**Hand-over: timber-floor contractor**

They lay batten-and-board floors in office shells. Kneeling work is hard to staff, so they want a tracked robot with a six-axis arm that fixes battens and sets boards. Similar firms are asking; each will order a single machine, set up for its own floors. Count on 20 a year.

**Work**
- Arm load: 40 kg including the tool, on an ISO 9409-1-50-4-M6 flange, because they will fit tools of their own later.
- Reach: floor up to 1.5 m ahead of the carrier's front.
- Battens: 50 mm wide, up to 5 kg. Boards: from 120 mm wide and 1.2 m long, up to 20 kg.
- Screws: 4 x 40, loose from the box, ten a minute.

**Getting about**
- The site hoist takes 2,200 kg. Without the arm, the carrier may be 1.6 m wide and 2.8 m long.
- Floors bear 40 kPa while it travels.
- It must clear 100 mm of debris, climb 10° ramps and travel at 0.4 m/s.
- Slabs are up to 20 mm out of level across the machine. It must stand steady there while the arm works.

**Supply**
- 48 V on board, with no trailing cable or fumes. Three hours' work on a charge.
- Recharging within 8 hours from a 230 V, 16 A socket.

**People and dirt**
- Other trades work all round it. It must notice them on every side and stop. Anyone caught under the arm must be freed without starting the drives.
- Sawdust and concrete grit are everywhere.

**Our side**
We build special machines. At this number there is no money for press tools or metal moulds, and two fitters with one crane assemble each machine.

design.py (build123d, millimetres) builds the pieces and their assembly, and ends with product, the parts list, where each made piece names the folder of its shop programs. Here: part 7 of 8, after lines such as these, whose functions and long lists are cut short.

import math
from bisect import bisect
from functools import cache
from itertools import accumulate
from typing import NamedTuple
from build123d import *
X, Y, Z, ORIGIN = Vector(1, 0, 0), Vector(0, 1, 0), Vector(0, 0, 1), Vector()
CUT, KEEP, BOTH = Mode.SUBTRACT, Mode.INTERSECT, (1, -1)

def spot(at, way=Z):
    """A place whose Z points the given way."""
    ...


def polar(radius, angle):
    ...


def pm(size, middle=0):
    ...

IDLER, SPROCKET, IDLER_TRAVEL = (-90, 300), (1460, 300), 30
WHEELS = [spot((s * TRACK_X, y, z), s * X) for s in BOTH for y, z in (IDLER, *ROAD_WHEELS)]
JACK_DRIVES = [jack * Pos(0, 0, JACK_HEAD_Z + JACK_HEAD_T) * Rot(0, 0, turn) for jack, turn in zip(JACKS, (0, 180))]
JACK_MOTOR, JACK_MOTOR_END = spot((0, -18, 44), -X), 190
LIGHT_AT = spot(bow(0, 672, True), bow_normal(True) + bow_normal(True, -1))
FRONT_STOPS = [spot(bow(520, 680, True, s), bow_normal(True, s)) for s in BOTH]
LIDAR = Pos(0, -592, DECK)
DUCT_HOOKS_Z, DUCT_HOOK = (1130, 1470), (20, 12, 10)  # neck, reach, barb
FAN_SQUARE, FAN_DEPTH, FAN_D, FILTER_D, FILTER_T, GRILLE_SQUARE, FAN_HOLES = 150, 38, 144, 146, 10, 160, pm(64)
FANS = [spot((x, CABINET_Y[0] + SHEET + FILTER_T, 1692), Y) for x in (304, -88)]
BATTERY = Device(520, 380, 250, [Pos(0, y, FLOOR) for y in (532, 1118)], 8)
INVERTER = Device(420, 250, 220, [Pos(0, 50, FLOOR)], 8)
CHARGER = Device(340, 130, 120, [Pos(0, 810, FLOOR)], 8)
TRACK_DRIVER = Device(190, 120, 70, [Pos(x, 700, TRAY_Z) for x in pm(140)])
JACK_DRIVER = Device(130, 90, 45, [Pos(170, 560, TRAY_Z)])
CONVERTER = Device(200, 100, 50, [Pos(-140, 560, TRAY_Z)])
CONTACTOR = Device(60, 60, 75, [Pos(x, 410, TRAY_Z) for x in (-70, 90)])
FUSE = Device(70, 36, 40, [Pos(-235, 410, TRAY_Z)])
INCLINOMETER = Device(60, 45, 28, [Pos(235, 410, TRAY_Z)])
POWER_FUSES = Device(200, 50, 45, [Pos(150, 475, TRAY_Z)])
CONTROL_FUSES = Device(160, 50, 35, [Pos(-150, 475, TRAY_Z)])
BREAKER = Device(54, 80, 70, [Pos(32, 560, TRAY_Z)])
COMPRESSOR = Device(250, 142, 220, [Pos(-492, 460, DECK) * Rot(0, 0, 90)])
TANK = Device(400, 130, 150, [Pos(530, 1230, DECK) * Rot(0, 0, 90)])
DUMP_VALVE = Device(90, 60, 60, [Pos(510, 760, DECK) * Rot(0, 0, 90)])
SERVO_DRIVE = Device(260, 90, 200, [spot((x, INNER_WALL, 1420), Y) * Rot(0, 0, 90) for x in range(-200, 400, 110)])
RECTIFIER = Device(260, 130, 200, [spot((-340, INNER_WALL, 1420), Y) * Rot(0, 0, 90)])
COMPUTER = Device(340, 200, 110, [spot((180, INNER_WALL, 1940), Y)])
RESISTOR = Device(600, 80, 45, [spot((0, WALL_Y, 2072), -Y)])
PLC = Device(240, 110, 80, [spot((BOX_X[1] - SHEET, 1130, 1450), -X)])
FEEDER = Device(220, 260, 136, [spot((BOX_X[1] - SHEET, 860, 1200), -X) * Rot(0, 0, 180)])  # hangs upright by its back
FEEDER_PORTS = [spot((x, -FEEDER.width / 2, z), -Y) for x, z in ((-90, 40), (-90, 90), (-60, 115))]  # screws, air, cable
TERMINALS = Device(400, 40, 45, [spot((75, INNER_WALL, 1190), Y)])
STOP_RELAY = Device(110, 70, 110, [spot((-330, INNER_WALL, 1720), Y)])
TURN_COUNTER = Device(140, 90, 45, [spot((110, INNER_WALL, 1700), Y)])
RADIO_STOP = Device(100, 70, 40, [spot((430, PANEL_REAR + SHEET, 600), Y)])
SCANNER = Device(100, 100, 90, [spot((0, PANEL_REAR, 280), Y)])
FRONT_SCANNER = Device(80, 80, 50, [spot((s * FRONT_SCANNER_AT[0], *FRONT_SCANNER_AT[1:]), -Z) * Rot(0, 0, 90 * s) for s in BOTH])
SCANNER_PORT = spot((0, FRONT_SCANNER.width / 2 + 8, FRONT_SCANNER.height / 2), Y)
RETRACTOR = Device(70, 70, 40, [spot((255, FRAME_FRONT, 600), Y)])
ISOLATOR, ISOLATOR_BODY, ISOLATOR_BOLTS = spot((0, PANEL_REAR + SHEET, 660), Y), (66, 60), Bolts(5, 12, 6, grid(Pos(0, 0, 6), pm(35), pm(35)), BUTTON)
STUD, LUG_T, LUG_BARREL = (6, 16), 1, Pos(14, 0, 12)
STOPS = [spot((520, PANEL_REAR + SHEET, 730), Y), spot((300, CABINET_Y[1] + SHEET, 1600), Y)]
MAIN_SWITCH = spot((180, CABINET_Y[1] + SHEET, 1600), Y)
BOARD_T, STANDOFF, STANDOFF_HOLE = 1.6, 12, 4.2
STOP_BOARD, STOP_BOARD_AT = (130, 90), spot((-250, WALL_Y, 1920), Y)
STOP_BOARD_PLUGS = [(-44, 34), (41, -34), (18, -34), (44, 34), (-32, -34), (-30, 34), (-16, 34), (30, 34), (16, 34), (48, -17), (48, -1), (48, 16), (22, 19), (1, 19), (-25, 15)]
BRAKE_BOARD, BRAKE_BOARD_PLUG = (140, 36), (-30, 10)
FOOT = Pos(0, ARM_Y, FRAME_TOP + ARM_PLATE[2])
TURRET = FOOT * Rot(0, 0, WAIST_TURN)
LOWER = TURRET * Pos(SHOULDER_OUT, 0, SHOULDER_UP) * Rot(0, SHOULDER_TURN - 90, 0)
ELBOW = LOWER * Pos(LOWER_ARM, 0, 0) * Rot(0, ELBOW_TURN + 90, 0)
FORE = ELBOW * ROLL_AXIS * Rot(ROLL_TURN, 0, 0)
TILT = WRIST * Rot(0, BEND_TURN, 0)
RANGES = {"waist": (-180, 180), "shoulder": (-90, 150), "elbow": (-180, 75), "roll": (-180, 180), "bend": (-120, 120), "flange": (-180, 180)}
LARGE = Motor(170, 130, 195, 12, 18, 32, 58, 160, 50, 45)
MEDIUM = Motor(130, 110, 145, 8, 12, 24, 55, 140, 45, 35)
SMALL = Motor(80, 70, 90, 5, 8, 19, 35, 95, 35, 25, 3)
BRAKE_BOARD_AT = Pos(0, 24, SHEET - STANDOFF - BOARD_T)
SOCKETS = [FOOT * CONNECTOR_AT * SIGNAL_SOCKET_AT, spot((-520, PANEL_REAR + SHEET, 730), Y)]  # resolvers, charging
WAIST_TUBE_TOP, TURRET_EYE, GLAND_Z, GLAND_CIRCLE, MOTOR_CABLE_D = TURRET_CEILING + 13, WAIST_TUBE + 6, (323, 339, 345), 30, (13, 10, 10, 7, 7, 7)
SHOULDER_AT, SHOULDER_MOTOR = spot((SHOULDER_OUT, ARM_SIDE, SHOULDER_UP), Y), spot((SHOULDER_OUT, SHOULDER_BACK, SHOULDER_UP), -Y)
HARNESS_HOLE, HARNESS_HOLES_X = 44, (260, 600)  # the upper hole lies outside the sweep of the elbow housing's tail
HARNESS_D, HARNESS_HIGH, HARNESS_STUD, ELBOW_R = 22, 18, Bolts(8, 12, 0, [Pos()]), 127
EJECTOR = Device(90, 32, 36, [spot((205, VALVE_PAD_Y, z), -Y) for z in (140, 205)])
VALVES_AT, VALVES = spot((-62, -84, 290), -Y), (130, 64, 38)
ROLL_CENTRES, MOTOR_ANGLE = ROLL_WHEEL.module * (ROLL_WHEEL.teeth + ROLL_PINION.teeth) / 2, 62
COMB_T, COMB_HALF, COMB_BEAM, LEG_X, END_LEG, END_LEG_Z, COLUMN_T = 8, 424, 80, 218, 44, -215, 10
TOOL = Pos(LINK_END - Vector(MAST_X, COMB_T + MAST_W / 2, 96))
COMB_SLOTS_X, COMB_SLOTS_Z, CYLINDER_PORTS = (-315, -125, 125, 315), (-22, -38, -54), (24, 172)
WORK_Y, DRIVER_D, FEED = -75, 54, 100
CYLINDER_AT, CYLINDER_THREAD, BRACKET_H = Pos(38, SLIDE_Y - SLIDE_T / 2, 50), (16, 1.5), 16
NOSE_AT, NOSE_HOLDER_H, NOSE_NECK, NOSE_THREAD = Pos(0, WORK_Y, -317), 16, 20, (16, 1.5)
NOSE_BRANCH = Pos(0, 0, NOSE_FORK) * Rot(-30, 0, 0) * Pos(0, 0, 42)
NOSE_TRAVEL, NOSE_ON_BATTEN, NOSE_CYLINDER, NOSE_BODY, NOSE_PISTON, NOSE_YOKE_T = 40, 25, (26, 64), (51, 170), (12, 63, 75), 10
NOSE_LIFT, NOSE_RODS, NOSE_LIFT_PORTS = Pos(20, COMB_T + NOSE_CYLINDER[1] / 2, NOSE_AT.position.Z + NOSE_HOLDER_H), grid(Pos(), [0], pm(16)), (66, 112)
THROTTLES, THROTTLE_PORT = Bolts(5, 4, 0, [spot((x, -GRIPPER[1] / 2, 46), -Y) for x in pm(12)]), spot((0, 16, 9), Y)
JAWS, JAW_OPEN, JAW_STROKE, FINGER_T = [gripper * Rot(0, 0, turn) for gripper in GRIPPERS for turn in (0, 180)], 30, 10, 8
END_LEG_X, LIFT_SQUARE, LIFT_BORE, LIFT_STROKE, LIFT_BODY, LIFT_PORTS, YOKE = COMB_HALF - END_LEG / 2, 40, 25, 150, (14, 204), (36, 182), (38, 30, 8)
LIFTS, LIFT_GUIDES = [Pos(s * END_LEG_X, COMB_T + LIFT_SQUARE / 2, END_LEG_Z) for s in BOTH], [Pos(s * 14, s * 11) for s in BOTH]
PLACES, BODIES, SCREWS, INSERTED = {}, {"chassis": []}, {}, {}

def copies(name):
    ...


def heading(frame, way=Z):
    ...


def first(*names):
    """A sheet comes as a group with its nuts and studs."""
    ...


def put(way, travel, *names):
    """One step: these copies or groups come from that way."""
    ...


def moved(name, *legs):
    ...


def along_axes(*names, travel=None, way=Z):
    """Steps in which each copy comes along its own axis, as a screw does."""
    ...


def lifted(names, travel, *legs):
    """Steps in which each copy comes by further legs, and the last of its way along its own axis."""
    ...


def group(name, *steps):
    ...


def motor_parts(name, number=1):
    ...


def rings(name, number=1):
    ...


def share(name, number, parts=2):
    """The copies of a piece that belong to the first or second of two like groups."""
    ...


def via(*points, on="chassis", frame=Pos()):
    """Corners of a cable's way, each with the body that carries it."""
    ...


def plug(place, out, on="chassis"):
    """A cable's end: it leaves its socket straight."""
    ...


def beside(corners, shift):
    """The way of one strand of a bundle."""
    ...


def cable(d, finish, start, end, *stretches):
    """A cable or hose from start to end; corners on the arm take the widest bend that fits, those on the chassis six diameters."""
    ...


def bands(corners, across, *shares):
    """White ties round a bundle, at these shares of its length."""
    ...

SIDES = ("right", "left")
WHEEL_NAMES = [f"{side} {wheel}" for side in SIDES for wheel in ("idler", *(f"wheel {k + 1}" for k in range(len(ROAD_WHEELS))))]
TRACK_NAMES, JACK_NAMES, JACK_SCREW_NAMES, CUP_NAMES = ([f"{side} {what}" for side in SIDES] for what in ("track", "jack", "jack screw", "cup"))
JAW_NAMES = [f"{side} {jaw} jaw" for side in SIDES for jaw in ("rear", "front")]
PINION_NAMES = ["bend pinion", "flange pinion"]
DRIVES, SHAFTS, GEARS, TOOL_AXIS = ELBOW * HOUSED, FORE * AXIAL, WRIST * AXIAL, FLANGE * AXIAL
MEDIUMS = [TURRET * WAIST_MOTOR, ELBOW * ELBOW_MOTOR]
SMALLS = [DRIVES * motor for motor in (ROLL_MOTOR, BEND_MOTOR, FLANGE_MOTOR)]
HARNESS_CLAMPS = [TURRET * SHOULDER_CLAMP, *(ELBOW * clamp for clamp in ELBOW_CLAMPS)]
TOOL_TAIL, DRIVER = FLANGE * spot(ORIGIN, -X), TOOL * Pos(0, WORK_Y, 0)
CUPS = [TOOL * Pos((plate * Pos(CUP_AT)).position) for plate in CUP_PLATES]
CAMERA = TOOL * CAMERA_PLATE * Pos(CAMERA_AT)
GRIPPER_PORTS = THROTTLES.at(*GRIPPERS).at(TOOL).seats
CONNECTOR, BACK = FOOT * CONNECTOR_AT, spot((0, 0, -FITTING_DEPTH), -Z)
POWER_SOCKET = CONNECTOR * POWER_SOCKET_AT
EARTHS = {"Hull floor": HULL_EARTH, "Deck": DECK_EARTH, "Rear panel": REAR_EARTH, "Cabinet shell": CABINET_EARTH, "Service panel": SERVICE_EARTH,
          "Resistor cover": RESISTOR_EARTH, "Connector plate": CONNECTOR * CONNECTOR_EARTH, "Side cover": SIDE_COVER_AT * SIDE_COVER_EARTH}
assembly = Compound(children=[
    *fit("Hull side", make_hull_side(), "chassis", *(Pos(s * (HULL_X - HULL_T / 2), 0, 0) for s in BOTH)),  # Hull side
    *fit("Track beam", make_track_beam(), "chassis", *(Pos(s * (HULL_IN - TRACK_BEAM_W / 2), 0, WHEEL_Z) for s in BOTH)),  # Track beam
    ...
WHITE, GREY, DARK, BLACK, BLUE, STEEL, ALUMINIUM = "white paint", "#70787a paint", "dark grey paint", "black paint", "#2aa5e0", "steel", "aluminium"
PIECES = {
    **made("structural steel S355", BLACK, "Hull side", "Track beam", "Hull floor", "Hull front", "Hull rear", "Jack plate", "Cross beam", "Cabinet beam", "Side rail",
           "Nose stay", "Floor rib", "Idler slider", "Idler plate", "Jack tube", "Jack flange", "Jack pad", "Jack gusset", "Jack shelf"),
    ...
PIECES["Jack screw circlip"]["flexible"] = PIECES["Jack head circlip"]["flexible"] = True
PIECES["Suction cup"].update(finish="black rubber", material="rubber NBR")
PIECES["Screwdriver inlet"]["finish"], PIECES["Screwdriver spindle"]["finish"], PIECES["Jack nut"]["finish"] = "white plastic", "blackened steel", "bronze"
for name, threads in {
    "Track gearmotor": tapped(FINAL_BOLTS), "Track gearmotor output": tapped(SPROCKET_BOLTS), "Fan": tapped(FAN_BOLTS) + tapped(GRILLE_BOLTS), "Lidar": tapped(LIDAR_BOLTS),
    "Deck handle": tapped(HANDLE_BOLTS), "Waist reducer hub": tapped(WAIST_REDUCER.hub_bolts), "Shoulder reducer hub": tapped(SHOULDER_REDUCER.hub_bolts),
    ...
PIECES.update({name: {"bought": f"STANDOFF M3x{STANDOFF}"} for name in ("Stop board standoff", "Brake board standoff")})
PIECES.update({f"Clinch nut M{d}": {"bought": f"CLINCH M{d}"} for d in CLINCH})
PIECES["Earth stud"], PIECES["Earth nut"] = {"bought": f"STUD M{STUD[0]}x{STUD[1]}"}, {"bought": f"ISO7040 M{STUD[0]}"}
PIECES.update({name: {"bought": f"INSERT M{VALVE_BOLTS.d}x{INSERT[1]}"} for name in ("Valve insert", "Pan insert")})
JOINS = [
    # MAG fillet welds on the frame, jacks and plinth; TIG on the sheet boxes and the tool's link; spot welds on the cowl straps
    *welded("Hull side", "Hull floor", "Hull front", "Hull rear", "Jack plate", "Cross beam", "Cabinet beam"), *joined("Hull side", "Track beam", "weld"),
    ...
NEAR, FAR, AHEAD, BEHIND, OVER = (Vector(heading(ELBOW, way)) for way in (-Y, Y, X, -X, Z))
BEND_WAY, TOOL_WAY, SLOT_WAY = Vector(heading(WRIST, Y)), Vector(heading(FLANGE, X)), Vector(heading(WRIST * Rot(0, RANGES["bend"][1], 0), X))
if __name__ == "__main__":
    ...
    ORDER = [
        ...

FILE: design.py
        *along_axes("Panel rib", travel=400, way=X), put(-Z, 100, "Floor rib"), *along_axes("Track guard", travel=400, way=X),
        put(-Z, 400, "Jack gusset"), put(-Z, 100, "Jack shelf"), moved("Chin plate", Y * 800, Z * 500),
        put(-Z, 200, "Scanner hanger"), put(-Z, 200, "Front scanner"), *along_axes("Front scanner screw"),
        put(-Y, 50, "Nose grommet"), *lifted(["Hose retractor"], 150, Z * 400), *along_axes("Retractor screw"),
        # Running gear
        moved("Idler slider", Y * 650, Z * 700), *along_axes("Idler plate", "Idler axle", "Stub axle", travel=400), put(-Y, 300, "Lock washer"), *along_axes("Tension screw"),
        *lifted(["Idler screw"], 75, Y * 650, Z * 700), *lifted(["Axle screw"], 55, Z * -100),
        *(step for k, name in enumerate(WHEEL_NAMES) for step in (
            group(name, first(f"Road wheel-{k + 1}"), *along_axes(*share("Wheel bush", k + 1, len(WHEELS)), travel=100),
                  *along_axes(*share("Wheel seal", k + 1, len(WHEELS)), travel=50)), put(heading(WHEELS[k]), 350, f"@{name}"))),
        *along_axes("Axle cap", travel=150), *along_axes("Axle cap screw"), *along_axes("Grease nipple", travel=50),
        *(put(s * X, 650, f"Track gearmotor-{n}", f"Track gearmotor output-{n}") for n, s in enumerate(BOTH, 1)), *lifted(["Gearmotor screw"], 290, Y * -200, Z * 700),
        *along_axes("Sprocket", travel=250), *along_axes("Sprocket screw"), {"put": copies("Rubber track"), "in_place": "wound"},  # levered on with the idlers drawn back
        # Jacks
        *(step for n, name in enumerate(JACK_NAMES, 1) for step in (
            group(f"{name} head", first(f"Jack head-{n}"), put(-Z, 50, *rings("Jack", n)), put(-Z, 30, f"Jack head circlip-{n}")),
            group(f"{name} ram", first(f"Jack lead screw-{n}", f"Jack nut-{n}"), put(-Z, 50, f"Jack rod-{n}"), put(Z, 100, f"@{name} head"), put(Z, 100, f"Jack screw circlip-{n}")),
            group(f"{name} cap", first(f"Jack cap-{n}"), put(-Z, 30, f"Jack bush-{n}")),
            group(name, first(f"Jack tube-{n}"), put(-Y, 100, *share("Jack flange", n)), put(Y, 50, f"Jack pad-{n}"), put(Z, 700, f"@{name} ram"), put(-Z, 300, f"@{name} cap"),
                  put(-Z, 30, *share("Jack cap screw", n)), put(-Z, 30, f"Jack foot-{n}"), put(-Z, 60, f"Jack foot screw-{n}"),
                  put(Z, 80, f"Jack gearmotor-{n}", f"Jack gearmotor output-{n}"), put(Z, 80, *share("Jack drive screw", n))),
            put(-Y, 150, f"@{name}"))),
        *along_axes("Jack pad screw"), put(-Y, 400, "Hull hatch"), *along_axes("Hatch screw"),
        # Supply, hoisted into the open frame
        *lifted(["Inverter"], 30, Y * 420, Z * 750), *lifted(["Charger"], 30, Y * -100, Z * 750), put(Z, 750, "Battery"),
        put(Z, 750, "Inverter screw", "Battery screw", "Charger screw"),
        group("tray", first("Electric tray"),
              put(Z, 100, "Track driver", "Jack driver", "Converter", "Contactor", "Main fuse", "Inclinometer", "Power fuse box", "Control fuse box", "Mains breaker"), *along_axes("Tray unit screw")),
        put(Z, 400, "@tray"), *along_axes("Tray screw"),
        # Deck, cowl and panels
        group("deck", first("Deck"), put(Z, 50, "Lidar", "Deck handle", "Lead grommet-1", *copies("Grommet")[:-3]), put(-Z, 50, "Handle strip"), *along_axes("Lidar screw", "Handle screw")),
        put(Z, 50, "Deck seal"), put(Z, 100, "@deck"), *along_axes("Deck screw"),
        group("cowl", first("Upper cowl"), put(Y, 600, "Cowl strap"), *along_axes("Cowl window", travel=60, way=-Z), put(Y, 600, "Status light"),
              *along_axes("Stop button-3", "Stop button-4", travel=80), *along_axes("Button nut-4", "Button nut-5", travel=50, way=-Z),
              put(-Z, 300, "Lower cowl"), *along_axes("Strap screw")),
        put(-Y, 500, "@cowl"), *along_axes("Cowl screw"), put(Z, 150, "Brow"), *along_axes("Brow screw"),
        *(step for n, (side, s) in enumerate(zip(SIDES, BOTH), 1) for step in (
            group(f"{side} flank", first(f"{side.title()} panel"), put(-s * X, 150, f"Side window-{n}")), put(s * X, 150, f"@{side} flank"))),
        *along_axes("Flank screw", "Edge screw"),
        group("tail", first("Rear panel"), put(Y, 80, "Stop button-1", "Socket", "Isolator", "Radio stop", "Lead grommet-3", "Lead grommet-4"),
              put(-Y, 50, "Button nut-1", "Socket nut-2"), *along_axes("Isolator screw")),
        put(Y, 100, "@tail"), put(Y, 100, "Rear scanner"), *along_axes("Rear screw", "Rear unit screw"),
        # Cabinet, side box and air plant
        group("plinth", first("Plinth skirt-1"), put(-X, 50, "Plinth beam"), put(-X, 50, "Plinth skirt-2")), put(Z, 100, "@plinth"), *along_axes("Plinth screw"),
        group("cabinet", first("Cabinet shell"), put(X, 50, "Cabinet side"), put(-X, 50, "Blind side"), put(-X, 50, "Box stay"), put(-Y, 80, *copies("Wall rib")[:3]),
              put(-Y, 80, "Stop board standoff", "Brake resistor"),
              put(Z, 50, *copies("Grommet")[-3:]), put(Y, 650, "Servo drive", "Rectifier", "Motion computer", "Terminal strip", "Stop relay", "Turn counter", "Stop board", "Lead grommet-2"),
              *along_axes("Cabinet unit screw", "Stop board screw"), moved("Duct cover", Z * (DUCT_HOOK[2] + 1), Y * -150), put(-Y, 150, "Fan"), *along_axes("Fan screw"),
              put(-Y, 150, "Fan cover", "Resistor cover"), *along_axes("Cover screw"), put(-Y, 100, "Fan filter"), put(-Y, 100, "Fan grille"), *along_axes("Grille screw")),
        put(Z, 100, "@cabinet"), *along_axes("Cabinet screw"), *along_axes("Side cover", travel=300), *along_axes("Side cover screw"),
        group("service", first("Service panel"), put(-Y, 50, *copies("Wall rib")[3:]), put(Y, 50, "Stop button-2", "Main switch"), put(-Y, 50, "Button nut-2", "Button nut-3")),
        put(Y, 200, "@service"), *along_axes("Service screw"),
        group("side box", first("Side box"), put(-X, 200, "Travel controller", "Screw feeder"), *along_axes("Controller screw")), put(-X, 300, "@side box"), *along_axes("Side box screw", "Box stay screw"),
        *lifted(["Box grommet"], 20, X * -200),
        put(-X, 150, "Side box cover"), *along_axes("Box cover screw"), put(-X, 150, "Filling cap"),
        put(Z, 1300, "Compressor", "Air tank", "Dump valve"), *along_axes("Air plant screw"),
        group("hood", first("Hood"), put(-X, 30, "Hood end-1"), put(X, 30, "Hood end-2")), put(Z, 1300, "@hood"), *along_axes("Hood screw"),
        moved("Deck hatch", Z * 40, Y * -60, Z * 1300), *along_axes("Deck hatch screw"),
        # Waist
        group("waist reducer", first("Waist reducer case", "Waist reducer hub", "Waist reducer input"), put(Z, 50, "Waist wheel"), *along_axes("Waist wheel screw"), put(Z, 150, "Waist case seal")),
        group("connectors", first("Connector plate"), put(-X, 50, "Brake board standoff", "Power socket", "Signal socket"), put(X, 50, "Socket nut-1", "Brake board"),
              *along_axes("Brake board screw", "Power socket screw")),
        group("foot", first("Arm foot"), put(Z, 120, "Waist tube"), put(-X, 80, "@connectors"), *along_axes("Connector screw"),
              put(Z, 50, "Waist dog"), put(Z, 50, "Dog buffer"), put(Z, 50, "Dog sleeve"), *along_axes("Dog screw")),
        group("waist motor", first(*motor_parts("Main")), put(-Z, 70, "Waist pinion"), *along_axes("Motor set screw-1"), put(-Z, 70, "Main motor seal-1")),
        group("waist", first("Turret"), put(-Z, 200, "Waist seal"), put(Z, 400, "Filler plug-1"), *along_axes("Filler plug-5", "Filler plug-6", "Filler plug-7", "Filler plug-8", travel=30),
              put(-Z, 200, "@waist reducer"), *along_axes("Waist case screw"), put(-Z, 220, "Waist pin"),
              put(-Z, 300, "@foot"), *along_axes("Waist hub screw"), moved("Waist gland", Z * 20, NEAR * 300), put(Z, 450, "@waist motor"), *along_axes("Waist motor screw", travel=400)),
        put(Z, 50, "Foot dowel", "Foot gasket"), put(Z, 1300, "@waist"), *along_axes("Foot screw"),
        # Shoulder
        put(NEAR, 400, "Shoulder case seal"), put(NEAR, 400, "Shoulder reducer case", "Shoulder reducer hub"), *along_axes("Shoulder case screw"),
        group("shoulder motor", first(*motor_parts("Shoulder")), put(NEAR, 80, "Shoulder motor seal"), put(NEAR, 80, "Shoulder reducer input"), *along_axes("Motor set screw-2")),
        put(FAR, 250, "@shoulder motor"), *along_axes("Shoulder motor screw", travel=300),
        put(NEAR, 200, "Lower arm"), *along_axes("Shoulder hub screw"), *along_axes("Buffer", "Hose tie-1", "Hose tie-2", "Harness grommet-1", "Harness grommet-2", "Harness clamp-1", travel=40),
        put(NEAR, 120, "Filler plug-2", "Filler plug-3"),
        # Elbow and forearm
        group("cartridge", first("Bearing cartridge"), put(BEHIND, 50, *rings("Roll")), put(AHEAD, 50, *rings("Roll", 2))),
        group("seal cap", first("Seal cap"), put(AHEAD, 20, "Roll seal")),
        group("forearm", first("Forearm"), put(BEHIND, 50, "Spindle"), *along_axes("Spindle screw"), put(BEHIND, 20, *rings("Tube")), put(AHEAD, 30, "Tube seal"), put(AHEAD, 20, *rings("Tube", 2))),
        group("tube shaft", first("Tube shaft"), put(AHEAD, 360, "Core bush"), *along_axes("Core needle bearing", "Core seal", travel=20, way=-Z), *along_axes("Shaft key-2", travel=10),
              put(AHEAD, 40, "Tube gear"), *along_axes("Hub set screw-3")),
        group("core shaft", first("Core shaft"), *along_axes("Shaft key-3", travel=10), put(AHEAD, 40, "Wrist gear-3"), *along_axes("Hub set screw-4")),
        group("bend motor", first(*motor_parts("Wrist", 2)), put(AHEAD, 40, "Motor pulley"), *along_axes("Hub set screw-1")),
        group("flange motor", first(*motor_parts("Wrist", 3)), put(AHEAD, 40, "Coupling")),
        group("wrist motors", first("Motor plate"), put(AHEAD, 30, "Roll gearbox", "Roll gearbox sun", "Roll gearbox carrier"), put(BEHIND, 50, *motor_parts("Wrist")),
              *along_axes("Roll motor screw"), put(BEHIND, 70, "@bend motor"), put(AHEAD, 110, "Tension plate"), *along_axes("Bend motor screw"),
              put(AHEAD, 60, "Gearbox bridge"), put(AHEAD, 40, "Roll pinion"), put(AHEAD, 20, "End washer-5"), *along_axes("End screw-5"),
              put(BEHIND, 170, "Motor lantern"), put(BEHIND, 170, "@flange motor"), *along_axes("Flange motor screw")),
        group("elbow motor", first(*motor_parts("Main", 2)), put(NEAR, 80, "Main motor seal-2"), put(NEAR, 80, "Elbow reducer input"), *along_axes("Motor set screw-3")),
        group("gear pan", first("Gear pan"), put(AHEAD, 20, "Pan seal"), put(OVER, 20, "Pan insert")),
        group("pan wall", first("Pan wall"), put(AHEAD, 20, "Pulley seal")), group("pan lid", first("Pan lid"), put(OVER, 20, "Grease plug-2")),
        group("upper arm", first("Elbow housing"), put(-OVER, 200, "Harness grommet-3"), put(AHEAD, 100, "@cartridge"),
              put(AHEAD, 30, "@seal cap"), *along_axes("Seal cap screw"), put(AHEAD, 200, "@forearm"), moved("Spindle key", Vector(heading(FORE, Y)) * 20, BEHIND * 40, OVER * 150),
              moved("@gear pan", BEHIND * 60, OVER * 250), moved("Roll wheel", BEHIND * 100, OVER * 200), moved("Locknut", BEHIND * 30, OVER * 200),
              put(OVER, 250, "@pan wall"), put(AHEAD, 700, "@tube shaft"),
              moved("Shaft key-1", Vector(heading(FORE, Y)) * 20, OVER * 150), moved("Tube pulley", BEHIND * 60, OVER * 200), *along_axes("Hub set screw-2", travel=120),
              moved("@wrist motors", Vector(heading(DRIVES, Vector(polar(4, MOTOR_ANGLE)))), OVER * 200), put(OVER, 60, "Ear dowel"), *along_axes("Motor plate screw"),
              put(OVER, 50, "@pan lid"), put(OVER, 50, "Pan washer"), *along_axes("Pan screw"),
              {"put": copies("Toothed belt"), "in_place": "wound"},  # laid on with the bend motor slackened
              put(AHEAD, 780, "@core shaft"), *along_axes("Filler plug-4", "Filler plug-9", "Hose tie-3", "Harness clamp-2", "Harness clamp-3", travel=40), put(NEAR, 120, "Elbow case seal"),
              put(NEAR, 120, "Elbow reducer case", "Elbow reducer hub"), *along_axes("Elbow case screw"), put(FAR, 260, "@elbow motor"), *along_axes("Elbow motor screw", travel=260)),
        put(FAR, 200, "@upper arm"), *along_axes("Elbow hub screw"), put(NEAR, 50, "Shoulder cover", "Elbow cover"), *along_axes("Shoulder cover screw", "Elbow cover screw"),
        put(NEAR, 30, "Cover plug", "Grease plug-1"), put(OVER, 100, "Motor cover"), put(OVER, 100, "Motor cover washer"), *along_axes("Motor cover screw"),
        put(NEAR, 30, "Valve insert"), put(NEAR, 200, "Valve block", "Vacuum ejector"), *along_axes("Valve screw", "Ejector screw"),
        # Wrist
        group("tilt", first("Tilt housing"), put(-BEND_WAY, 40, "Drum seal-1"), put(BEND_WAY, 40, "Drum seal-2"), put(-TOOL_WAY, 40, "Tail seal"), put(-TOOL_WAY, 40, "Tail sleeve"),
              put(-TOOL_WAY, 40, *rings("Tail")), put(TOOL_WAY, 110, "Tail shim"),
              moved("Mitre gear-2", TOOL_WAY * 29, BEND_WAY * 100), put(TOOL_WAY, 40, *rings("Wrist", 3)), put(TOOL_WAY, 20, "Flange seal")),
        group("flange shaft", first("Flange shaft"), put(TOOL_WAY, 20, "Tool dowel"), put(-TOOL_WAY, 120, "Wrist shim-3")),
        group("mitre shaft", first("Mitre shaft"), put(BEND_WAY, 50, *rings("Mitre")), put(BEND_WAY, 30, "Mitre shim"), put(BEND_WAY, 30, "Mitre gear-1"),
              put(BEND_WAY, 20, "End washer-4"), *along_axes("End screw-4")),
        *(group(name, first(f"Hypoid pinion-{n}"), put(BEHIND, 80, f"Pinion shim-{n}"), put(BEHIND, 80, *rings("Pinion", n))) for n, name in enumerate(PINION_NAMES, 1)),
        # Each cover lies on the press table to take its cup, and then slips over the cone on its shaft
        *(group(f"wrist cover {n}", first(f"Wrist cover-{n}"), put(BEND_WAY * -s, 30, f"Wrist bearing cup-{n}")) for n, s in enumerate(BOTH, 1)),
        group("wrist", first("Wrist housing"), put(BEHIND, 270, "Pinion needle bearing"), moved("Core plug", AHEAD * 70, BEND_WAY * 150),
              put(BEND_WAY, 150, "@tilt"), *(put(BEHIND, 300, f"@{name}") for name in PINION_NAMES),
              put(BEHIND, 70, "Bearing retainer"), *along_axes("Retainer screw"), put(BEHIND, 70, "Gear spacer-1"), *lifted(["Shaft key-4", "Shaft key-5"], 5, BEHIND * 70),
              put(BEHIND, 70, "Wrist gear-1", "Wrist gear-2"), put(BEHIND, 70, "Gear spacer-2"),
              put(BEHIND, 30, "End washer-1", "End washer-2"), put(BEHIND, 40, "End screw-1", "End screw-2"), put(TOOL_WAY, 160, "@flange shaft"),
              moved("End washer-3", -TOOL_WAY, Vector(heading(TILT, Z)) * -7, TOOL_WAY * -12, SLOT_WAY * 60), moved("End screw-3", TOOL_WAY * -17, SLOT_WAY * 60),
              put(-BEND_WAY, 80, "@mitre shaft"), put(-BEND_WAY, 50, "Mitre retainer"), *along_axes("Mitre retainer screw", travel=50),
              put(-BEND_WAY, 50, "Collar shim"), put(-BEND_WAY, 50, "Crown wheel-2"), put(-BEND_WAY, 30, "Wrist shim-2"), put(-BEND_WAY, 30, "Wrist bearing cone-2"),
              put(BEND_WAY, 50, "Trunnion"), put(BEND_WAY, 50, "Crown shim"), put(BEND_WAY, 50, "Crown wheel-1"), *along_axes("Crown screw"), put(BEND_WAY, 30, "Wrist shim-1"),
              put(BEND_WAY, 30, "Wrist bearing cone-1"), *along_axes("Wrist cover seal", travel=40, way=-Z),
              *(put(BEND_WAY * s, 40, f"@wrist cover {n}") for n, s in enumerate(BOTH, 1)), *along_axes("Wrist cover screw"),
              *along_axes("Oil plug", "Vent plug", travel=30)),
        # Both side shafts lie to one side: the wrist is slid that way on its screws until a dial at the motors reads the backlash
        put(AHEAD, 80, "@wrist"), *(step for s in BOTH for step in lifted(copies("Wrist screw")[s < 0::2], 36, Vector(heading(FORE)) * 60 * s)),
        # Tool
        group("link", first("Tool adapter"), put(TOOL_WAY, 20, "Tool link"), put(X, 20, "Tool mast")), put(TOOL_WAY, 40, "@link"), *along_axes("Tool screw"),
        *along_axes("Hose tie-4", travel=20),
        group("slide", first("Driver slide"), put(-Y, 30, "Driver clamp"), *along_axes("Clamp screw")),
        group("cylinder", first("Cylinder bracket"), put(Z, 100, "Feed cylinder", "Feed piston")),
        group("column", first("Tool column"), put(-Y, 30, "Guide rail", "Guide carriage"), put(-Y, 30, "Guide screw") | {"aside": {"Guide carriage-1": [0, 0, -21]}},
              put(-Y, 30, "@slide"), put(-Y, 100, "Carriage washer"), *along_axes("Carriage screw"),
              put(Z, 100, "@cylinder"), *along_axes("Bracket screw")),
        *(group(f"{side} gripper", first(f"Gripper-{n}", *share("Gripper jaw", n)), *along_axes(*share("Finger", n), travel=40, way=Y), *along_axes(*share("Finger screw", n)))
          for n, side in enumerate(SIDES, 1)),
        group("comb", first("Comb beam"), put(-Y, 30, "@column"), *along_axes("Column screw", "Column foot screw"), put(Y, 80, "Nose cylinder", "Nose piston"),
              *along_axes("Nose cylinder screw"), put(-Z, 30, "Nose holder"), *along_axes("Nose screw"), put(-Z, 60, "Driver nose"),
              put(-Y, 130, "Gripper spacer"), *(put(-Y, 130, f"@{side} gripper") for side in SIDES), put(-Y, 30, "Throttle elbow"),
              *along_axes("Gripper screw"), *(put(Y, 50, f"Cup cylinder-{n}", f"Cup piston-{n}") for n in (1, 2)), *along_axes("Cup cylinder screw"),
              put(-Z, 220, "Cup plate", "Camera plate"), *along_axes("Cup plate screw", "Camera plate screw"), put(-Z, 220, "Camera"),
              *(put(-Z, 280, f"Cup stem-{n}", f"Suction cup-{n}") for n in (1, 2))),
        put(-Y, 200, "@comb"), *along_axes("Mast screw"), put(Z, 600, "Screwdriver", "Screwdriver inlet", "Screwdriver spindle"), *along_axes("Pinch screw")]

    RED, JACKET, SIGNAL, ORANGE, HOSE = "red rubber", "black rubber", "dark grey rubber", "#e8906c rubber", f"{BLUE} plastic"
    STOP_PORTS = [STOP_BOARD_AT * Pos(*at, STANDOFF + BOARD_T) for at in STOP_BOARD_PLUGS]

    def arch(d, finish, start, end, top):
        """A lead between two sockets that look up."""
        return cable(d, finish, plug(start, top - start.position.Z), plug(end, top - end.position.Z))

    def feeder_port(number, out):
        return plug(FEEDER.places[0] * FEEDER_PORTS[number] * Pos(0, 0, 8), out)

    ISOLATOR_PORTS = [ISOLATOR * spot((x, 0, -ISOLATOR_BODY[1]), -Z) for x in pm(18)]
    SUPPLY_CABLES = [
        *(cable(18, finish, plug(BATTERY.port(k, 1), 72), plug(BATTERY.port(k), 72)) for k, finish in ((1, RED), (-1, JACKET))),
        cable(18, RED, plug(BATTERY.port(0.8), 72), plug(FUSE.port(-1), 120), via((104, 240, 522), (-252, 240, 695))),
        cable(18, RED, plug(FUSE.port(1), 85), plug(ISOLATOR_PORTS[0], 150), via((-250, 900, 660))),
        cable(18, RED, plug(ISOLATOR_PORTS[1], 150), plug(CONTACTOR.port(-1), 70), via((60, 1100, 660))),
        cable(18, RED, plug(CONTACTOR.port(1), 70), plug(CONTACTOR.port(-1, 1), 70)),
        cable(18, RED, plug(CONTACTOR.port(1, 1), 70), plug(INVERTER.port(1), 260)),
        cable(18, JACKET, plug(BATTERY.port(-0.8), 72), plug(INVERTER.port(-1), 102)),
        arch(18, RED, INVERTER.port(1.2), POWER_FUSES.port(-0.8), 720), arch(18, JACKET, INVERTER.port(-1.2), POWER_FUSES.port(-1.2), 720),
        *(arch(18, JACKET, POWER_FUSES.port(k), TRACK_DRIVER.port(0, n), 720) for n, k in enumerate((-0.2, 0.2))),
        arch(10, JACKET, POWER_FUSES.port(0.8), JACK_DRIVER.port(0), 630),
        arch(10, RED, CONTACTOR.port(-0.8), CONTROL_FUSES.port(1.2), 650), arch(10, JACKET, POWER_FUSES.port(-1), CONTROL_FUSES.port(1), 640),
        arch(16, JACKET, CHARGER.port(-1), CONTROL_FUSES.port(0), 690),
        *(arch(8, JACKET, CONTROL_FUSES.port(k), CONVERTER.port(n), 625) for n, k in enumerate((0.2, 0.8))),
        cable(10, JACKET, plug(SOCKETS[-1] * BACK, 60), plug(BREAKER.port(-1), 160), via((-520, 1300, 690), (-220, 1300, 690), (21, 900, 765))),
        arch(10, JACKET, BREAKER.port(1), CHARGER.port(1), 745),

        cable(14, JACKET, plug(INVERTER.port(-0.2), 345), plug(RECTIFIER.port(1), 103), via((-162, 1200, 765), (-162, 1200, 1180))),
        *(cable(d, finish, plug(TRACK_DRIVER.port(k, n), 90), plug(spot((-s * x, SPROCKET[0], SPROCKET[1] + 70)), 325))
          for n, s in enumerate(BOTH) for d, finish, k, x in ((22, ORANGE, -1.1, 180), (8, SIGNAL, -0.75, 155))),
        *(cable(8, ORANGE, plug(JACK_DRIVER.port(s), 160), plug(motor * JACK_MOTOR * Pos(0, 0, JACK_MOTOR_END), 50), via((s * 230, 300, 740), (s * 230, -400, 700), (s * 230, -590, 700), (s * 350, -590, 740)))
          for s, motor in zip(BOTH, JACK_DRIVES)),
        cable(7, JACKET, plug(POWER_FUSES.port(1.2), 80), plug(COMPRESSOR.places[0] * spot((0, 0, 145)), 110), via((-435, 626, 660), (-435, 626, 1122))),
        cable(8, JACKET, plug(CONTROL_FUSES.port(-0.2), 175), plug(STOP_PORTS[0], 300), via((-140, 1214, 745), (-140, 1214, 1700))),
        cable(8, JACKET, plug(CONTROL_FUSES.port(-0.8), 160), plug(STOP_RELAY.port(-1.2), 192), via((-145, 1199, 730), (-145, 1199, 1500))),
        cable(8, JACKET, plug(STOP_RELAY.port(-0.8), 160), plug(RECTIFIER.port(-0.2), 70)),
        cable(6, JACKET, plug(STOP_RELAY.port(-1), 50), plug(TERMINALS.port(-0.9), 115), via((-430, 1057, 1640), (-430, 1057, 1260), (-60, 1057, 1260))),  # the brake board's supply
        cable(7, JACKET, plug(CONTROL_FUSES.port(-1.2), 70), plug(PLC.port(-1.2), 30), via((-420, 700, 640), (-510, 1024, 640), (-510, 1024, 950), (-575, 1180, 1100))),
        cable(6, JACKET, plug(RECTIFIER.port(-1), 50), plug(RESISTOR.port(-1), 24), via((-360, 1000, 2040), (-360, 836, 2040))),
        *(cable(8, RED, plug(a, 50), plug(b, 50)) for a, b in zip([RECTIFIER.port(0), *(SERVO_DRIVE.port(0.2, n) for n in range(5))], [SERVO_DRIVE.port(-0.2, n) for n in range(6)]))]
    CONTROL_CABLES = [
        cable(6, SIGNAL, plug(STOP_PORTS[1], 150), plug(COMPUTER.port(-1), 56)),
        cable(6, SIGNAL, plug(STOP_PORTS[2], 420), plug(STOPS[1] * BACK, 80)),
        cable(6, SIGNAL, plug(STOP_PORTS[3], 380), plug(MAIN_SWITCH * BACK, 80)),
        cable(5, SIGNAL, plug(CONVERTER.port(-1), 130), plug(MAIN_SWITCH * BACK, 120), via((-170, 1214, 715), (-170, 1214, 1500))),
        cable(6, SIGNAL, plug(STOP_PORTS[4], 304), plug(STOPS[0] * BACK, 60), via((-158, 1218, 1700), (-158, 1218, 700), (520, 1300, 700))),
        *(cable(5, SIGNAL, plug(STOP_PORTS[5 + n], 268), plug(CONTACTOR.port(0, n), 170), via((x, 1182, 1700), (x, 1182, 780))) for n, x in enumerate((-158, -148))),
        *(cable(5, SIGNAL, plug(STOP_PORTS[7 + n], 40), plug(fan * Pos(0, 0, FAN_DEPTH), 64)) for n, fan in enumerate(FANS)),
        *(cable(6, "green rubber", plug(a, out), plug(SERVO_DRIVE.port(-1.2, 5 - n), 40))
          for n, (a, out) in enumerate([(COMPUTER.port(1), 130), *((SERVO_DRIVE.port(-0.8, 5 - n), 40) for n in range(5))])),
        cable(7, SIGNAL, plug(COMPUTER.port(0), 190), plug(PLC.port(-1), 40), via((-132, 1197, 1700), (-132, 1197, 715), (-510, 1197, 715), (-520, 1019, 780), (-520, 1019, 960), (-585, 1100, 1060))),
        cable(6, SIGNAL, plug(PLC.port(1), 40), plug(TRACK_DRIVER.port(1), 100), via((-585, 1060, 1060), (-520, 1001, 960), (-520, 1001, 705), (-420, 660, 705), (-200, 660, 705))),
        *(arch(5, SIGNAL, a, b, b.position.Z + 70)
          for a, b in ((TRACK_DRIVER.port(1.2), TRACK_DRIVER.port(0.8, 1)), (TRACK_DRIVER.port(1.2, 1), JACK_DRIVER.port(0.2)), (INCLINOMETER.port(0), JACK_DRIVER.port(-0.2)))),
        cable(6, SIGNAL, plug(PLC.port(0), 40), feeder_port(2, 50), via((-585, 1130, 1012))),
        cable(7, SIGNAL, plug(STOP_PORTS[9], 298), plug(RADIO_STOP.port(0), 40), via((14, 1212, 1700), (14, 1212, 690), (430, 1300, 690), (430, 1663, 690))),
        cable(7, SIGNAL, plug(STOP_PORTS[10], 304), plug(SCANNER.port(0), 40), via((0, 1218, 1700), (0, 1218, 550), (0, 1711, 550))),
        *(cable(7, SIGNAL, plug(port, 287), plug(scanner * SCANNER_PORT, 60),
                via((s * 5, 1201, 1700), (s * 5, 1201, 775), (s * 230, 300, 775), (s * 230, -400, 688), (s * 230, -560, 688), (s * 230, -560, 480), (s * 480, -520, 400)))
          for s, port, scanner in zip(BOTH, STOP_PORTS[13:], FRONT_SCANNER.places)),
        *(cable(5, SIGNAL, plug(stop * BACK, 40), plug(scanner * SCANNER_PORT, 40), via((s * 520, -570, 420)))
          for s, stop, scanner in zip(BOTH, FRONT_STOPS, FRONT_SCANNER.places)),
        cable(6, SIGNAL, plug(STOP_PORTS[11], 150), plug(STOP_RELAY.port(1.2), 56)),
        cable(5, SIGNAL, plug(STOP_PORTS[12], 272), plug(CHARGER.port(0), 410), via((-12, 1186, 1700), (-12, 1186, 730))),
        *(cable(5, SIGNAL, plug(a, out), plug(SERVO_DRIVE.port(0.8, n), 30))
          for n, (a, out) in enumerate([(STOP_RELAY.port(-0.2), 120), *((SERVO_DRIVE.port(1.2, n), 30) for n in range(5))])),
        cable(5, SIGNAL, plug(STOP_RELAY.port(0.2), 175), plug(TRACK_DRIVER.port(0.3), 150), via((0, 1182, 1500), (0, 1182, 755))),
        *(arch(5, SIGNAL, a, b, 660) for a, b in ((TRACK_DRIVER.port(-0.3), TRACK_DRIVER.port(-0.3, 1)), (TRACK_DRIVER.port(0.3, 1), JACK_DRIVER.port(0.8)))),
        cable(6, SIGNAL, plug(STOP_RELAY.port(0.8), 193), plug(PLC.port(1.2), 30), via((-18, 1200, 1500), (-18, 1200, 650), (-510, 1170, 650), (-527, 1010, 720), (-527, 1010, 950), (-575, 1200, 1100))),
        cable(5, SIGNAL, plug(STOP_RELAY.port(1), 189), plug(DUMP_VALVE.port(0), 70), via((18, 1196, 1500), (18, 1196, 980), (380, 994, 980), (510, 994, 980))),
        cable(10, SIGNAL, plug(TURN_COUNTER.port(-1), 225), plug(TERMINALS.port(-0.1), 225)), cable(6, SIGNAL, plug(TURN_COUNTER.port(1), 115), plug(COMPUTER.port(-0.2), 50)),
        cable(6, SIGNAL, plug(PLC.port(0.8), 50), plug(LIDAR * spot(ORIGIN, -Z), 190), via((-595, 1045, 1060), (-500, 1001, 950), (-500, 1001, 677), (-420, 100, 677), (0, -100, 677))),
        cable(5, SIGNAL, plug(PLC.port(-0.8), 50), plug(LIGHT_AT * spot((0, 0, -22), -Z), 80), via((-595, 1080, 1060), (-500, 1019, 950), (-500, 1019, 660), (-420, 100, 660), (0, -100, 660)))]
    EARTH, LUGS = "#8fbf2a plastic", {sheet: place * LUG_BARREL for sheet, place in EARTHS.items()}
    EARTH_WIRES = [
        arch(5, EARTH, LUGS["Hull floor"], INVERTER.port(-0.8), 470), cable(5, EARTH, plug(LUGS["Deck"], 300), plug(INVERTER.port(0.8), 133)),
        cable(5, EARTH, plug(INVERTER.port(0), 370), plug(TERMINALS.port(-1), 244), via((-137, 1186, 790), (-137, 1186, 1140))),
        cable(5, EARTH, plug(LUGS["Rear panel"], 62), plug(SOCKETS[-1] * BACK, 40)),
        cable(5, EARTH, plug(LUGS["Connector plate"], 56), plug(POWER_SOCKET * BACK * Pos(-36, 10), 36)),
        cable(5, EARTH, plug(LUGS["Resistor cover"], 24), plug(RESISTOR.port(1), 24)), cable(5, EARTH, plug(LUGS["Cabinet shell"], 78), plug(TERMINALS.port(-1.1), 50)),
        *(cable(5, EARTH, plug(LUGS[sheet], 50), plug(TERMINALS.port(k), 80), via(slack))
          for sheet, k, slack in (("Service panel", 0.1, (-60, 1350, 1500)), ("Side cover", 1.1, (380, 1400, 1110))))]

    # The arm's harness: one hybrid cable a motor, for power, brake and resolver
    TRUNK = via((-150, 0, 40), (0, 0, 40), (0, 0, 160), frame=FOOT) + via((0, 0, GLAND_Z[2]), (0, 0, 385), (-28, 0, 470), (-28, 0, 580), on="turret", frame=TURRET)
    STRANDS = [beside(TRUNK, Vector(0, *polar(GLAND_CIRCLE / 2, 60 * k))) for k in range(len(MOTOR_CABLE_D))]

    def in_clamp(number, on, *stations):
        return via(*((x, 0, HARNESS_HIGH) for x in stations), on=on, frame=HARNESS_CLAMPS[number])

    def on_arm(*points):
        return via(*points, on="lower arm", frame=LOWER)

    # From clamp to grommet a free loop spans each joint, and lays itself round the drum at the ends of the range: the shoulder's is 630 long and needs 530, the elbow's 720 and needs 650
    LOW_HOLE, HIGH_HOLE = HARNESS_HOLES_X
    SHOULDER_LOOP = in_clamp(0, "turret", -60, -10, 10, 100) + on_arm((260, 200, 170), (370, 90, 150), (LOW_HOLE, -30, 0), (LOW_HOLE, -125, 0))
    ELBOW_LOOP = on_arm((HIGH_HOLE, -125, 0), (HIGH_HOLE, -40, 0), (690, 165, 140)) + in_clamp(1, "elbow housing", 190, 10, -10, -60)
    UP_THE_ARM = (via((-12, -50, 490), (-12, -50, 645), (120, -50, 735), on="turret", frame=TURRET) + SHOULDER_LOOP
                  + on_arm((LOW_HOLE, -145, 0), (LOW_HOLE, -195, 0), (HIGH_HOLE, -195, 0), (HIGH_HOLE, -145, 0)) + ELBOW_LOOP
                  + via((-94, -68, -143), on="elbow housing", frame=ELBOW) + in_clamp(2, "elbow housing", -10, 10, 80))
    ARM_STRANDS = [strand[:5] + beside(UP_THE_ARM, Vector(polar(9 - d / 3, 160 + 90 * k))) for k, (strand, d) in enumerate(zip(STRANDS[2:], MOTOR_CABLE_D[2:]))]
    INLETS = [plug(POWER_SOCKET * BACK * Pos(x, 0), 40) for x in (-30, -15, 0, 14, 23, 32)]
    MOTOR_CABLES = [
        *(cable(13 if n == 1 else 10, ORANGE, plug(SERVO_DRIVE.port(1, n), 50), plug(TERMINALS.port(k), 205)) for n, k in enumerate((-1.2, -0.8, -0.2, 0.2, 0.8, 1.2))),
        *(cable(d, JACKET, plug(TERMINALS.port(k), 120), plug(socket * Pos(0, 0, 24), 109), via((x, 1200, 1190), (x, 1200, z), (x, y, z - 120), (-470, y, z - 120), (-470, y, up)))
          for d, k, socket, x, y, z, up in ((26, 0.9, POWER_SOCKET, 163, 60, 760, 840), (14, 0, SOCKETS[0], 137, 38, 740, 875))),
        cable(6, SIGNAL, plug(POWER_SOCKET * BACK * Pos(28, -10), 30), plug(CONNECTOR * BRAKE_BOARD_AT * spot((*BRAKE_BOARD_PLUG, 0), -Z), 50)),
        cable(12, SIGNAL, plug(SOCKETS[0] * BACK, 45), plug(POWER_SOCKET * BACK * Pos(-8, 10), 45)),  # the six cables' resolver pairs, split off at their glands
        cable(MOTOR_CABLE_D[1], JACKET, INLETS[0], plug(MEDIUMS[0] * MEDIUM.port, 90, "turret"), STRANDS[1]),
        cable(MOTOR_CABLE_D[0], JACKET, INLETS[1], plug(TURRET * SHOULDER_MOTOR * LARGE.port, 60, "turret"), STRANDS[0], via((-28, 11, 640), (40, 365, 560), on="turret", frame=TURRET)),
        cable(MOTOR_CABLE_D[2], JACKET, INLETS[2], plug(MEDIUMS[1] * MEDIUM.port, 60, "elbow housing"), ARM_STRANDS[0], via((130, 100, -100), (100, 387, -60), on="elbow housing", frame=ELBOW)),
        *(cable(MOTOR_CABLE_D[3], JACKET, inlet, plug(motor * SMALL.port, 42, "elbow housing"), strand,
                via((strand_x, 4 * s, -60), (strand_x, 4 * s, 45), (strand_x, 4 * s, 88), (130, s * y, 88), (60, s * y, z), (x, s * y, z), on="elbow housing", frame=ELBOW))
          for inlet, motor, strand, strand_x, s, x, y, z in zip(INLETS[3:], SMALLS, ARM_STRANDS[1:], (220, 216, 212), (1, -1, 1), (-35, -35, -105), (64, 64, 52), (165, 165, 150)))]

    # The dress pack: air, screw feed, valve and camera lines outside the arm; a sleeve gathers them from the elbow to the tool
    RISER = (via((-210, -275, 760), (-210, -275, 930), (-215, -230, 1130)) + via((-205, -185, 1320), on="turret")
             + via((-130, -250, 195), (36, -240, 176), (266, -243, 118), (580, -262, 36), (800, -260, 30), (944, -250, 118), (1110, -235, 205), on="lower arm", frame=LOWER))
    # Under the deck it lies in a loop, which pays out the 600 that the waist's range takes; a spring reel draws it back
    HOSE_LOOP = via((-210, -275, 495), (240, -275, 495), (240, -430, 495), (-285, -430, 495), (-285, -170, 495))

    def riser(shift):
        return beside([RISER[0], *HOSE_LOOP], shift)[:0:-1] + beside(RISER, shift)

    SLEEVE = (via((295, -145, 32), (318, -29, 29), (402, 29, 29), (570, 42, 18), on="elbow housing", frame=ELBOW) + via((1075, -330, 1280), (1052, -330, 1000), (1120, -335, 835), on="forearm")
              + via((1260, -365, 840), (1363, -400, 933), on="tool"))
    SLING = via((314, -78, 50), (400, -130, 135), (455, -75, 250), (380, 75, 262), (360, 124, 140), (356, 26, 38), on="elbow housing", frame=ELBOW)  # a cord round the barrel
    BUNDLE = via((-70, -150, 160), (-20, -162, 132), (131, -160, 82), on="elbow housing", frame=ELBOW) + SLEEVE + via((-125, 110, 200), (-76, 72, 130), (-76, 62, 0), on="tool", frame=TOOL)
    TUBES = [beside(BUNDLE, Vector(heading(ELBOW, Vector(*polar(13.5, 360 * k / 14))))) for k in range(14)]
    VALVE_PORTS = [plug(ELBOW * VALVES_AT * spot((10 * k - 60, -VALVES[1] / 2, 29), -Y), 40, "elbow housing") for k in range(13)]

    def on_tool(*points):
        return via(*points, on="tool", frame=TOOL)

    def lift_port(number, z, side):
        return plug(TOOL * LIFTS[number] * spot((0, side * (LIFT_SQUARE / 2 - 3), z), side * Y), 50, "tool")

    DRESS = [
        cable(8, JACKET, plug(COMPRESSOR.places[0] * spot((-45, -20, 190), X), 42), plug(TANK.places[0] * spot((-TANK.length / 2, 0, 85), -X), 36),
              via((-412, 465, 1057), (-444, 626, 1057), (-444, 626, 690), (-250, 700, 690), (-250, 1000, 790), (150, 1180, 790), (150, 1180, 967), (380, 1000, 967))),
        cable(12, HOSE, plug(TANK.places[0] * spot((123, 0, TANK.height + 20), -X), 60), plug(DUMP_VALVE.port(-1), 115)),
        cable(12, HOSE, plug(DUMP_VALVE.port(0.8), 55), plug(ELBOW * VALVES_AT * spot((-VALVES[0] / 2, 0, 20), -X), 45, "elbow housing"),
              via((530, 1008, 975), (380, 1008, 975), (150, 1222, 975), (150, 1222, 640), (-270, 900, 760), (-270, 100, 760)), riser(X * -7),
              via((-372, -125, 30), (-305, -110, 175), on="elbow housing", frame=ELBOW)),
        cable(12, HOSE, feeder_port(0, 40), plug(TOOL * NOSE_AT * NOSE_BRANCH, 45, "nose"),
              via((-510, 1010, 920), (-510, 1010, 630), (-420, 200, 630), (-285, 30, 630)), riser(Vector(-1, -11))[:-1],
              via((1075, -235, 170), on="lower arm", frame=LOWER), via((-320, -125, 10), (-180, -130, 135), on="elbow housing", frame=ELBOW), BUNDLE[1:],
              on_tool((-76, 95, -90), (-35, 160, -180)), via((0, 80, -272), on="nose", frame=TOOL)),
        cable(10, SIGNAL, plug(PLC.port(0.2), 60), plug(ELBOW * VALVES_AT * spot((VALVES[0] / 2, 0, 30), X), 40, "elbow housing"),
              via((-605, 1020, 1060), (-510, 996, 930), (-510, 996, 610), (-420, 200, 610), (-285, 50, 610)), riser(Vector(12, -2))[:-2],
              via((900, -275, -60), on="lower arm", frame=LOWER), via((210, -200, -40), (150, -195, 170), on="elbow housing", frame=ELBOW)),
        cable(8, ORANGE, plug(COMPUTER.port(0.2), 210), plug(CAMERA * spot((*polar(19, 50), -46), polar(1, 50)), 28, "tool"),
              via((132, 1217, 1700), (132, 1217, 790), (-240, 800, 790), (-250, 100, 760)), riser(Vector(12, -12))[:len(HOSE_LOOP) + 2], via((-105, -225, 1200), on="turret"),
              via((-20, -272, 24), (340, -262, 50), (640, -258, 5), (850, -262, 15), (915, -262, -100), on="lower arm", frame=LOWER),
              via((215, -190, -30), on="elbow housing", frame=ELBOW), TUBES[9][3:], on_tool((-110, 60, -60), (-372, 40, -60))),
        cable(8, JACKET, plug(DUMP_VALVE.port(1.2), 35), feeder_port(1, 40),
              via((520, 992, 955), (380, 992, 955), (166, 1182, 955), (166, 1182, 590), (-497, 1100, 590), (-497, 1010, 620), (-497, 1010, 940))),
        cable(2, "steel", plug(RETRACTOR.places[0] * spot((0, RETRACTOR.length / 2 - 1, 20), Y), 20), via((234, -352, 503), (238, -365, 512))),
        *(cable(4, SIGNAL, plug(ELBOW * VALVES_AT * spot((VALVES[0] / 2, 14 + 8 * n, 30), X), 40, "elbow housing"), plug(ELBOW * EJECTOR.port(0, n), 25, "elbow housing"),
                via((110, -175, 260), on="elbow housing", frame=ELBOW)) for n in range(2)),
        cable(36, "black fabric", SLEEVE[:2], SLEEVE[:-3:-1], SLEEVE[2:-2]), *bands(SLEEVE, 36, 0.01, 0.7, 0.86, 0.9, 0.93, 0.97), *bands(RISER, 38, 0.22, 0.3, 0.46),
        cable(4, "black fabric", SLING[:2], SLING[:-3:-1], SLING[2:-2]),
        *(cable(6, HOSE, VALVE_PORTS[7 + n], plug(ELBOW * EJECTOR.port(-1, n), 30, "elbow housing"), via((40, -185, 200 + 20 * n), on="elbow housing", frame=ELBOW)) for n in range(2)),
        *(cable(6, HOSE, plug(ELBOW * EJECTOR.port(1, n), 30, "elbow housing"), plug(CUPS[n] * Pos(0, 0, 52), 45, CUP_NAMES[n]), via((245, -180, 60), on="elbow housing", frame=ELBOW), TUBES[7 + n][3:],
              on_tool(*behind, (s * 270, 26, -22), (s * 360, -18, -22), (s * 450, -18, -20), (s * 482, 30, -50), (s * 478, 115, -95)))
          for n, (s, behind) in enumerate(zip(BOTH, ([(-95, 36, -60), (-20, 36, -54), (200, 26, -22)], [(-85, 26, -22)])))),
        *(cable(6, HOSE, VALVE_PORTS[11 + n], plug(TOOL * NOSE_LIFT * spot((0, NOSE_CYLINDER[1] / 2 - 3, z), Y), 50 - 10 * n, "tool"), TUBES[12 + n],
                on_tool((-70, 90, -40 - 10 * n), (NOSE_LIFT.position.X, 119 - 10 * n, -110))) for n, z in enumerate(NOSE_LIFT_PORTS)),
        *(cable(6, HOSE, VALVE_PORTS[k], plug(GRIPPER_PORTS[k] * THROTTLE_PORT, 50, "tool"), TUBES[k], on_tool((-95, y, -72), (x / 2 - 80, y, -72), (x, y, -72), (x, 30, -135), (x, -30, -165)))
          for k, (x, y) in enumerate(((LEG_X - 5, 36), (LEG_X + 5, 46), (5 - LEG_X, 36), (-5 - LEG_X, 46)))),
        *(cable(6, HOSE, VALVE_PORTS[4 + n], plug(TOOL * CYLINDER_AT * spot((32, 0, z), X), 28, "tool"), TUBES[4 + n][:-2], on_tool((-85, 34 + 12 * n, 205), (20, 34 + 12 * n, 205), (98, 34, z + 50)))
          for n, z in enumerate(CYLINDER_PORTS)),
        *(cable(6, HOSE, VALVE_PORTS[9 + n], lift_port(0, z, -1), TUBES[10 + n], on_tool((-95, 48, slot - 6), (-20, 48, slot - 6), (200, 26, slot), (270, 26, slot), (360, -18, slot), *down))
          for n, (z, slot, down) in enumerate(zip(LIFT_PORTS, COMB_SLOTS_Z[:0:-1], ([(END_LEG_X, -39, -80)], [])))),
        *(cable(6, HOSE, lift_port(0, z, 1), lift_port(1, z, 1), on_tool(*way)) for z, way in zip(LIFT_PORTS, ([(END_LEG_X, 95, -60), (0, 95, -100), (-END_LEG_X, 95, -60)], []))),
        cable(8, JACKET, plug(JACK_DRIVER.port(1.2), 150), plug(DRIVER * spot((0, 11, 230), Y), 50, "feed"), via((-260, 150, 730)), riser(Vector(4, 5))[:-2],
              via((888, -278, -66), on="lower arm", frame=LOWER), via((222, -200, -45), on="elbow housing", frame=ELBOW), TUBES[6][3:-2], on_tool((-60, 100, 170), (0, 90, 150)))]
    CABLES = SUPPLY_CABLES + CONTROL_CABLES + EARTH_WIRES + MOTOR_CABLES + DRESS

    def stance(*angles):
        return dict(zip(RANGES, angles))

    OVER_PILE = stance(-66, 0, 1, -49, -10, 8)
    SHOW = [{"move": move, "seconds": seconds} for move, seconds in (
        (OVER_PILE | {"nose": NOSE_TRAVEL}, 1.3), (stance(-66, 19.4, -8.2, -43, -12, -4.5), 0.6), (dict.fromkeys(JAW_NAMES, JAW_STROKE), 0.3), (OVER_PILE, 0.6),
        (stance(7.8, 9.5, -11.7, 8.5, 3, -1.4), 1.4), (stance(7.8, 24.4, -19.8, 10.7, -3.4, -4.6), 0.6), ({"nose": NOSE_ON_BATTEN}, 0.2), ({"feed": FEED, "bit": 1440}, 0.8),
        (dict.fromkeys([*JAW_NAMES, "feed"], 0), 0.5), (stance(0, 0, 0, 0, 0, 0) | {"nose": 0} | dict.fromkeys(CUP_NAMES, LIFT_STROKE), 0.8))]

    product = {
        "name": "Tracked floor-laying robot with six-axis arm",
        "yearly": 20,
        "pieces": PIECES,
        "bodies": BODIES,
        "joins": JOINS,
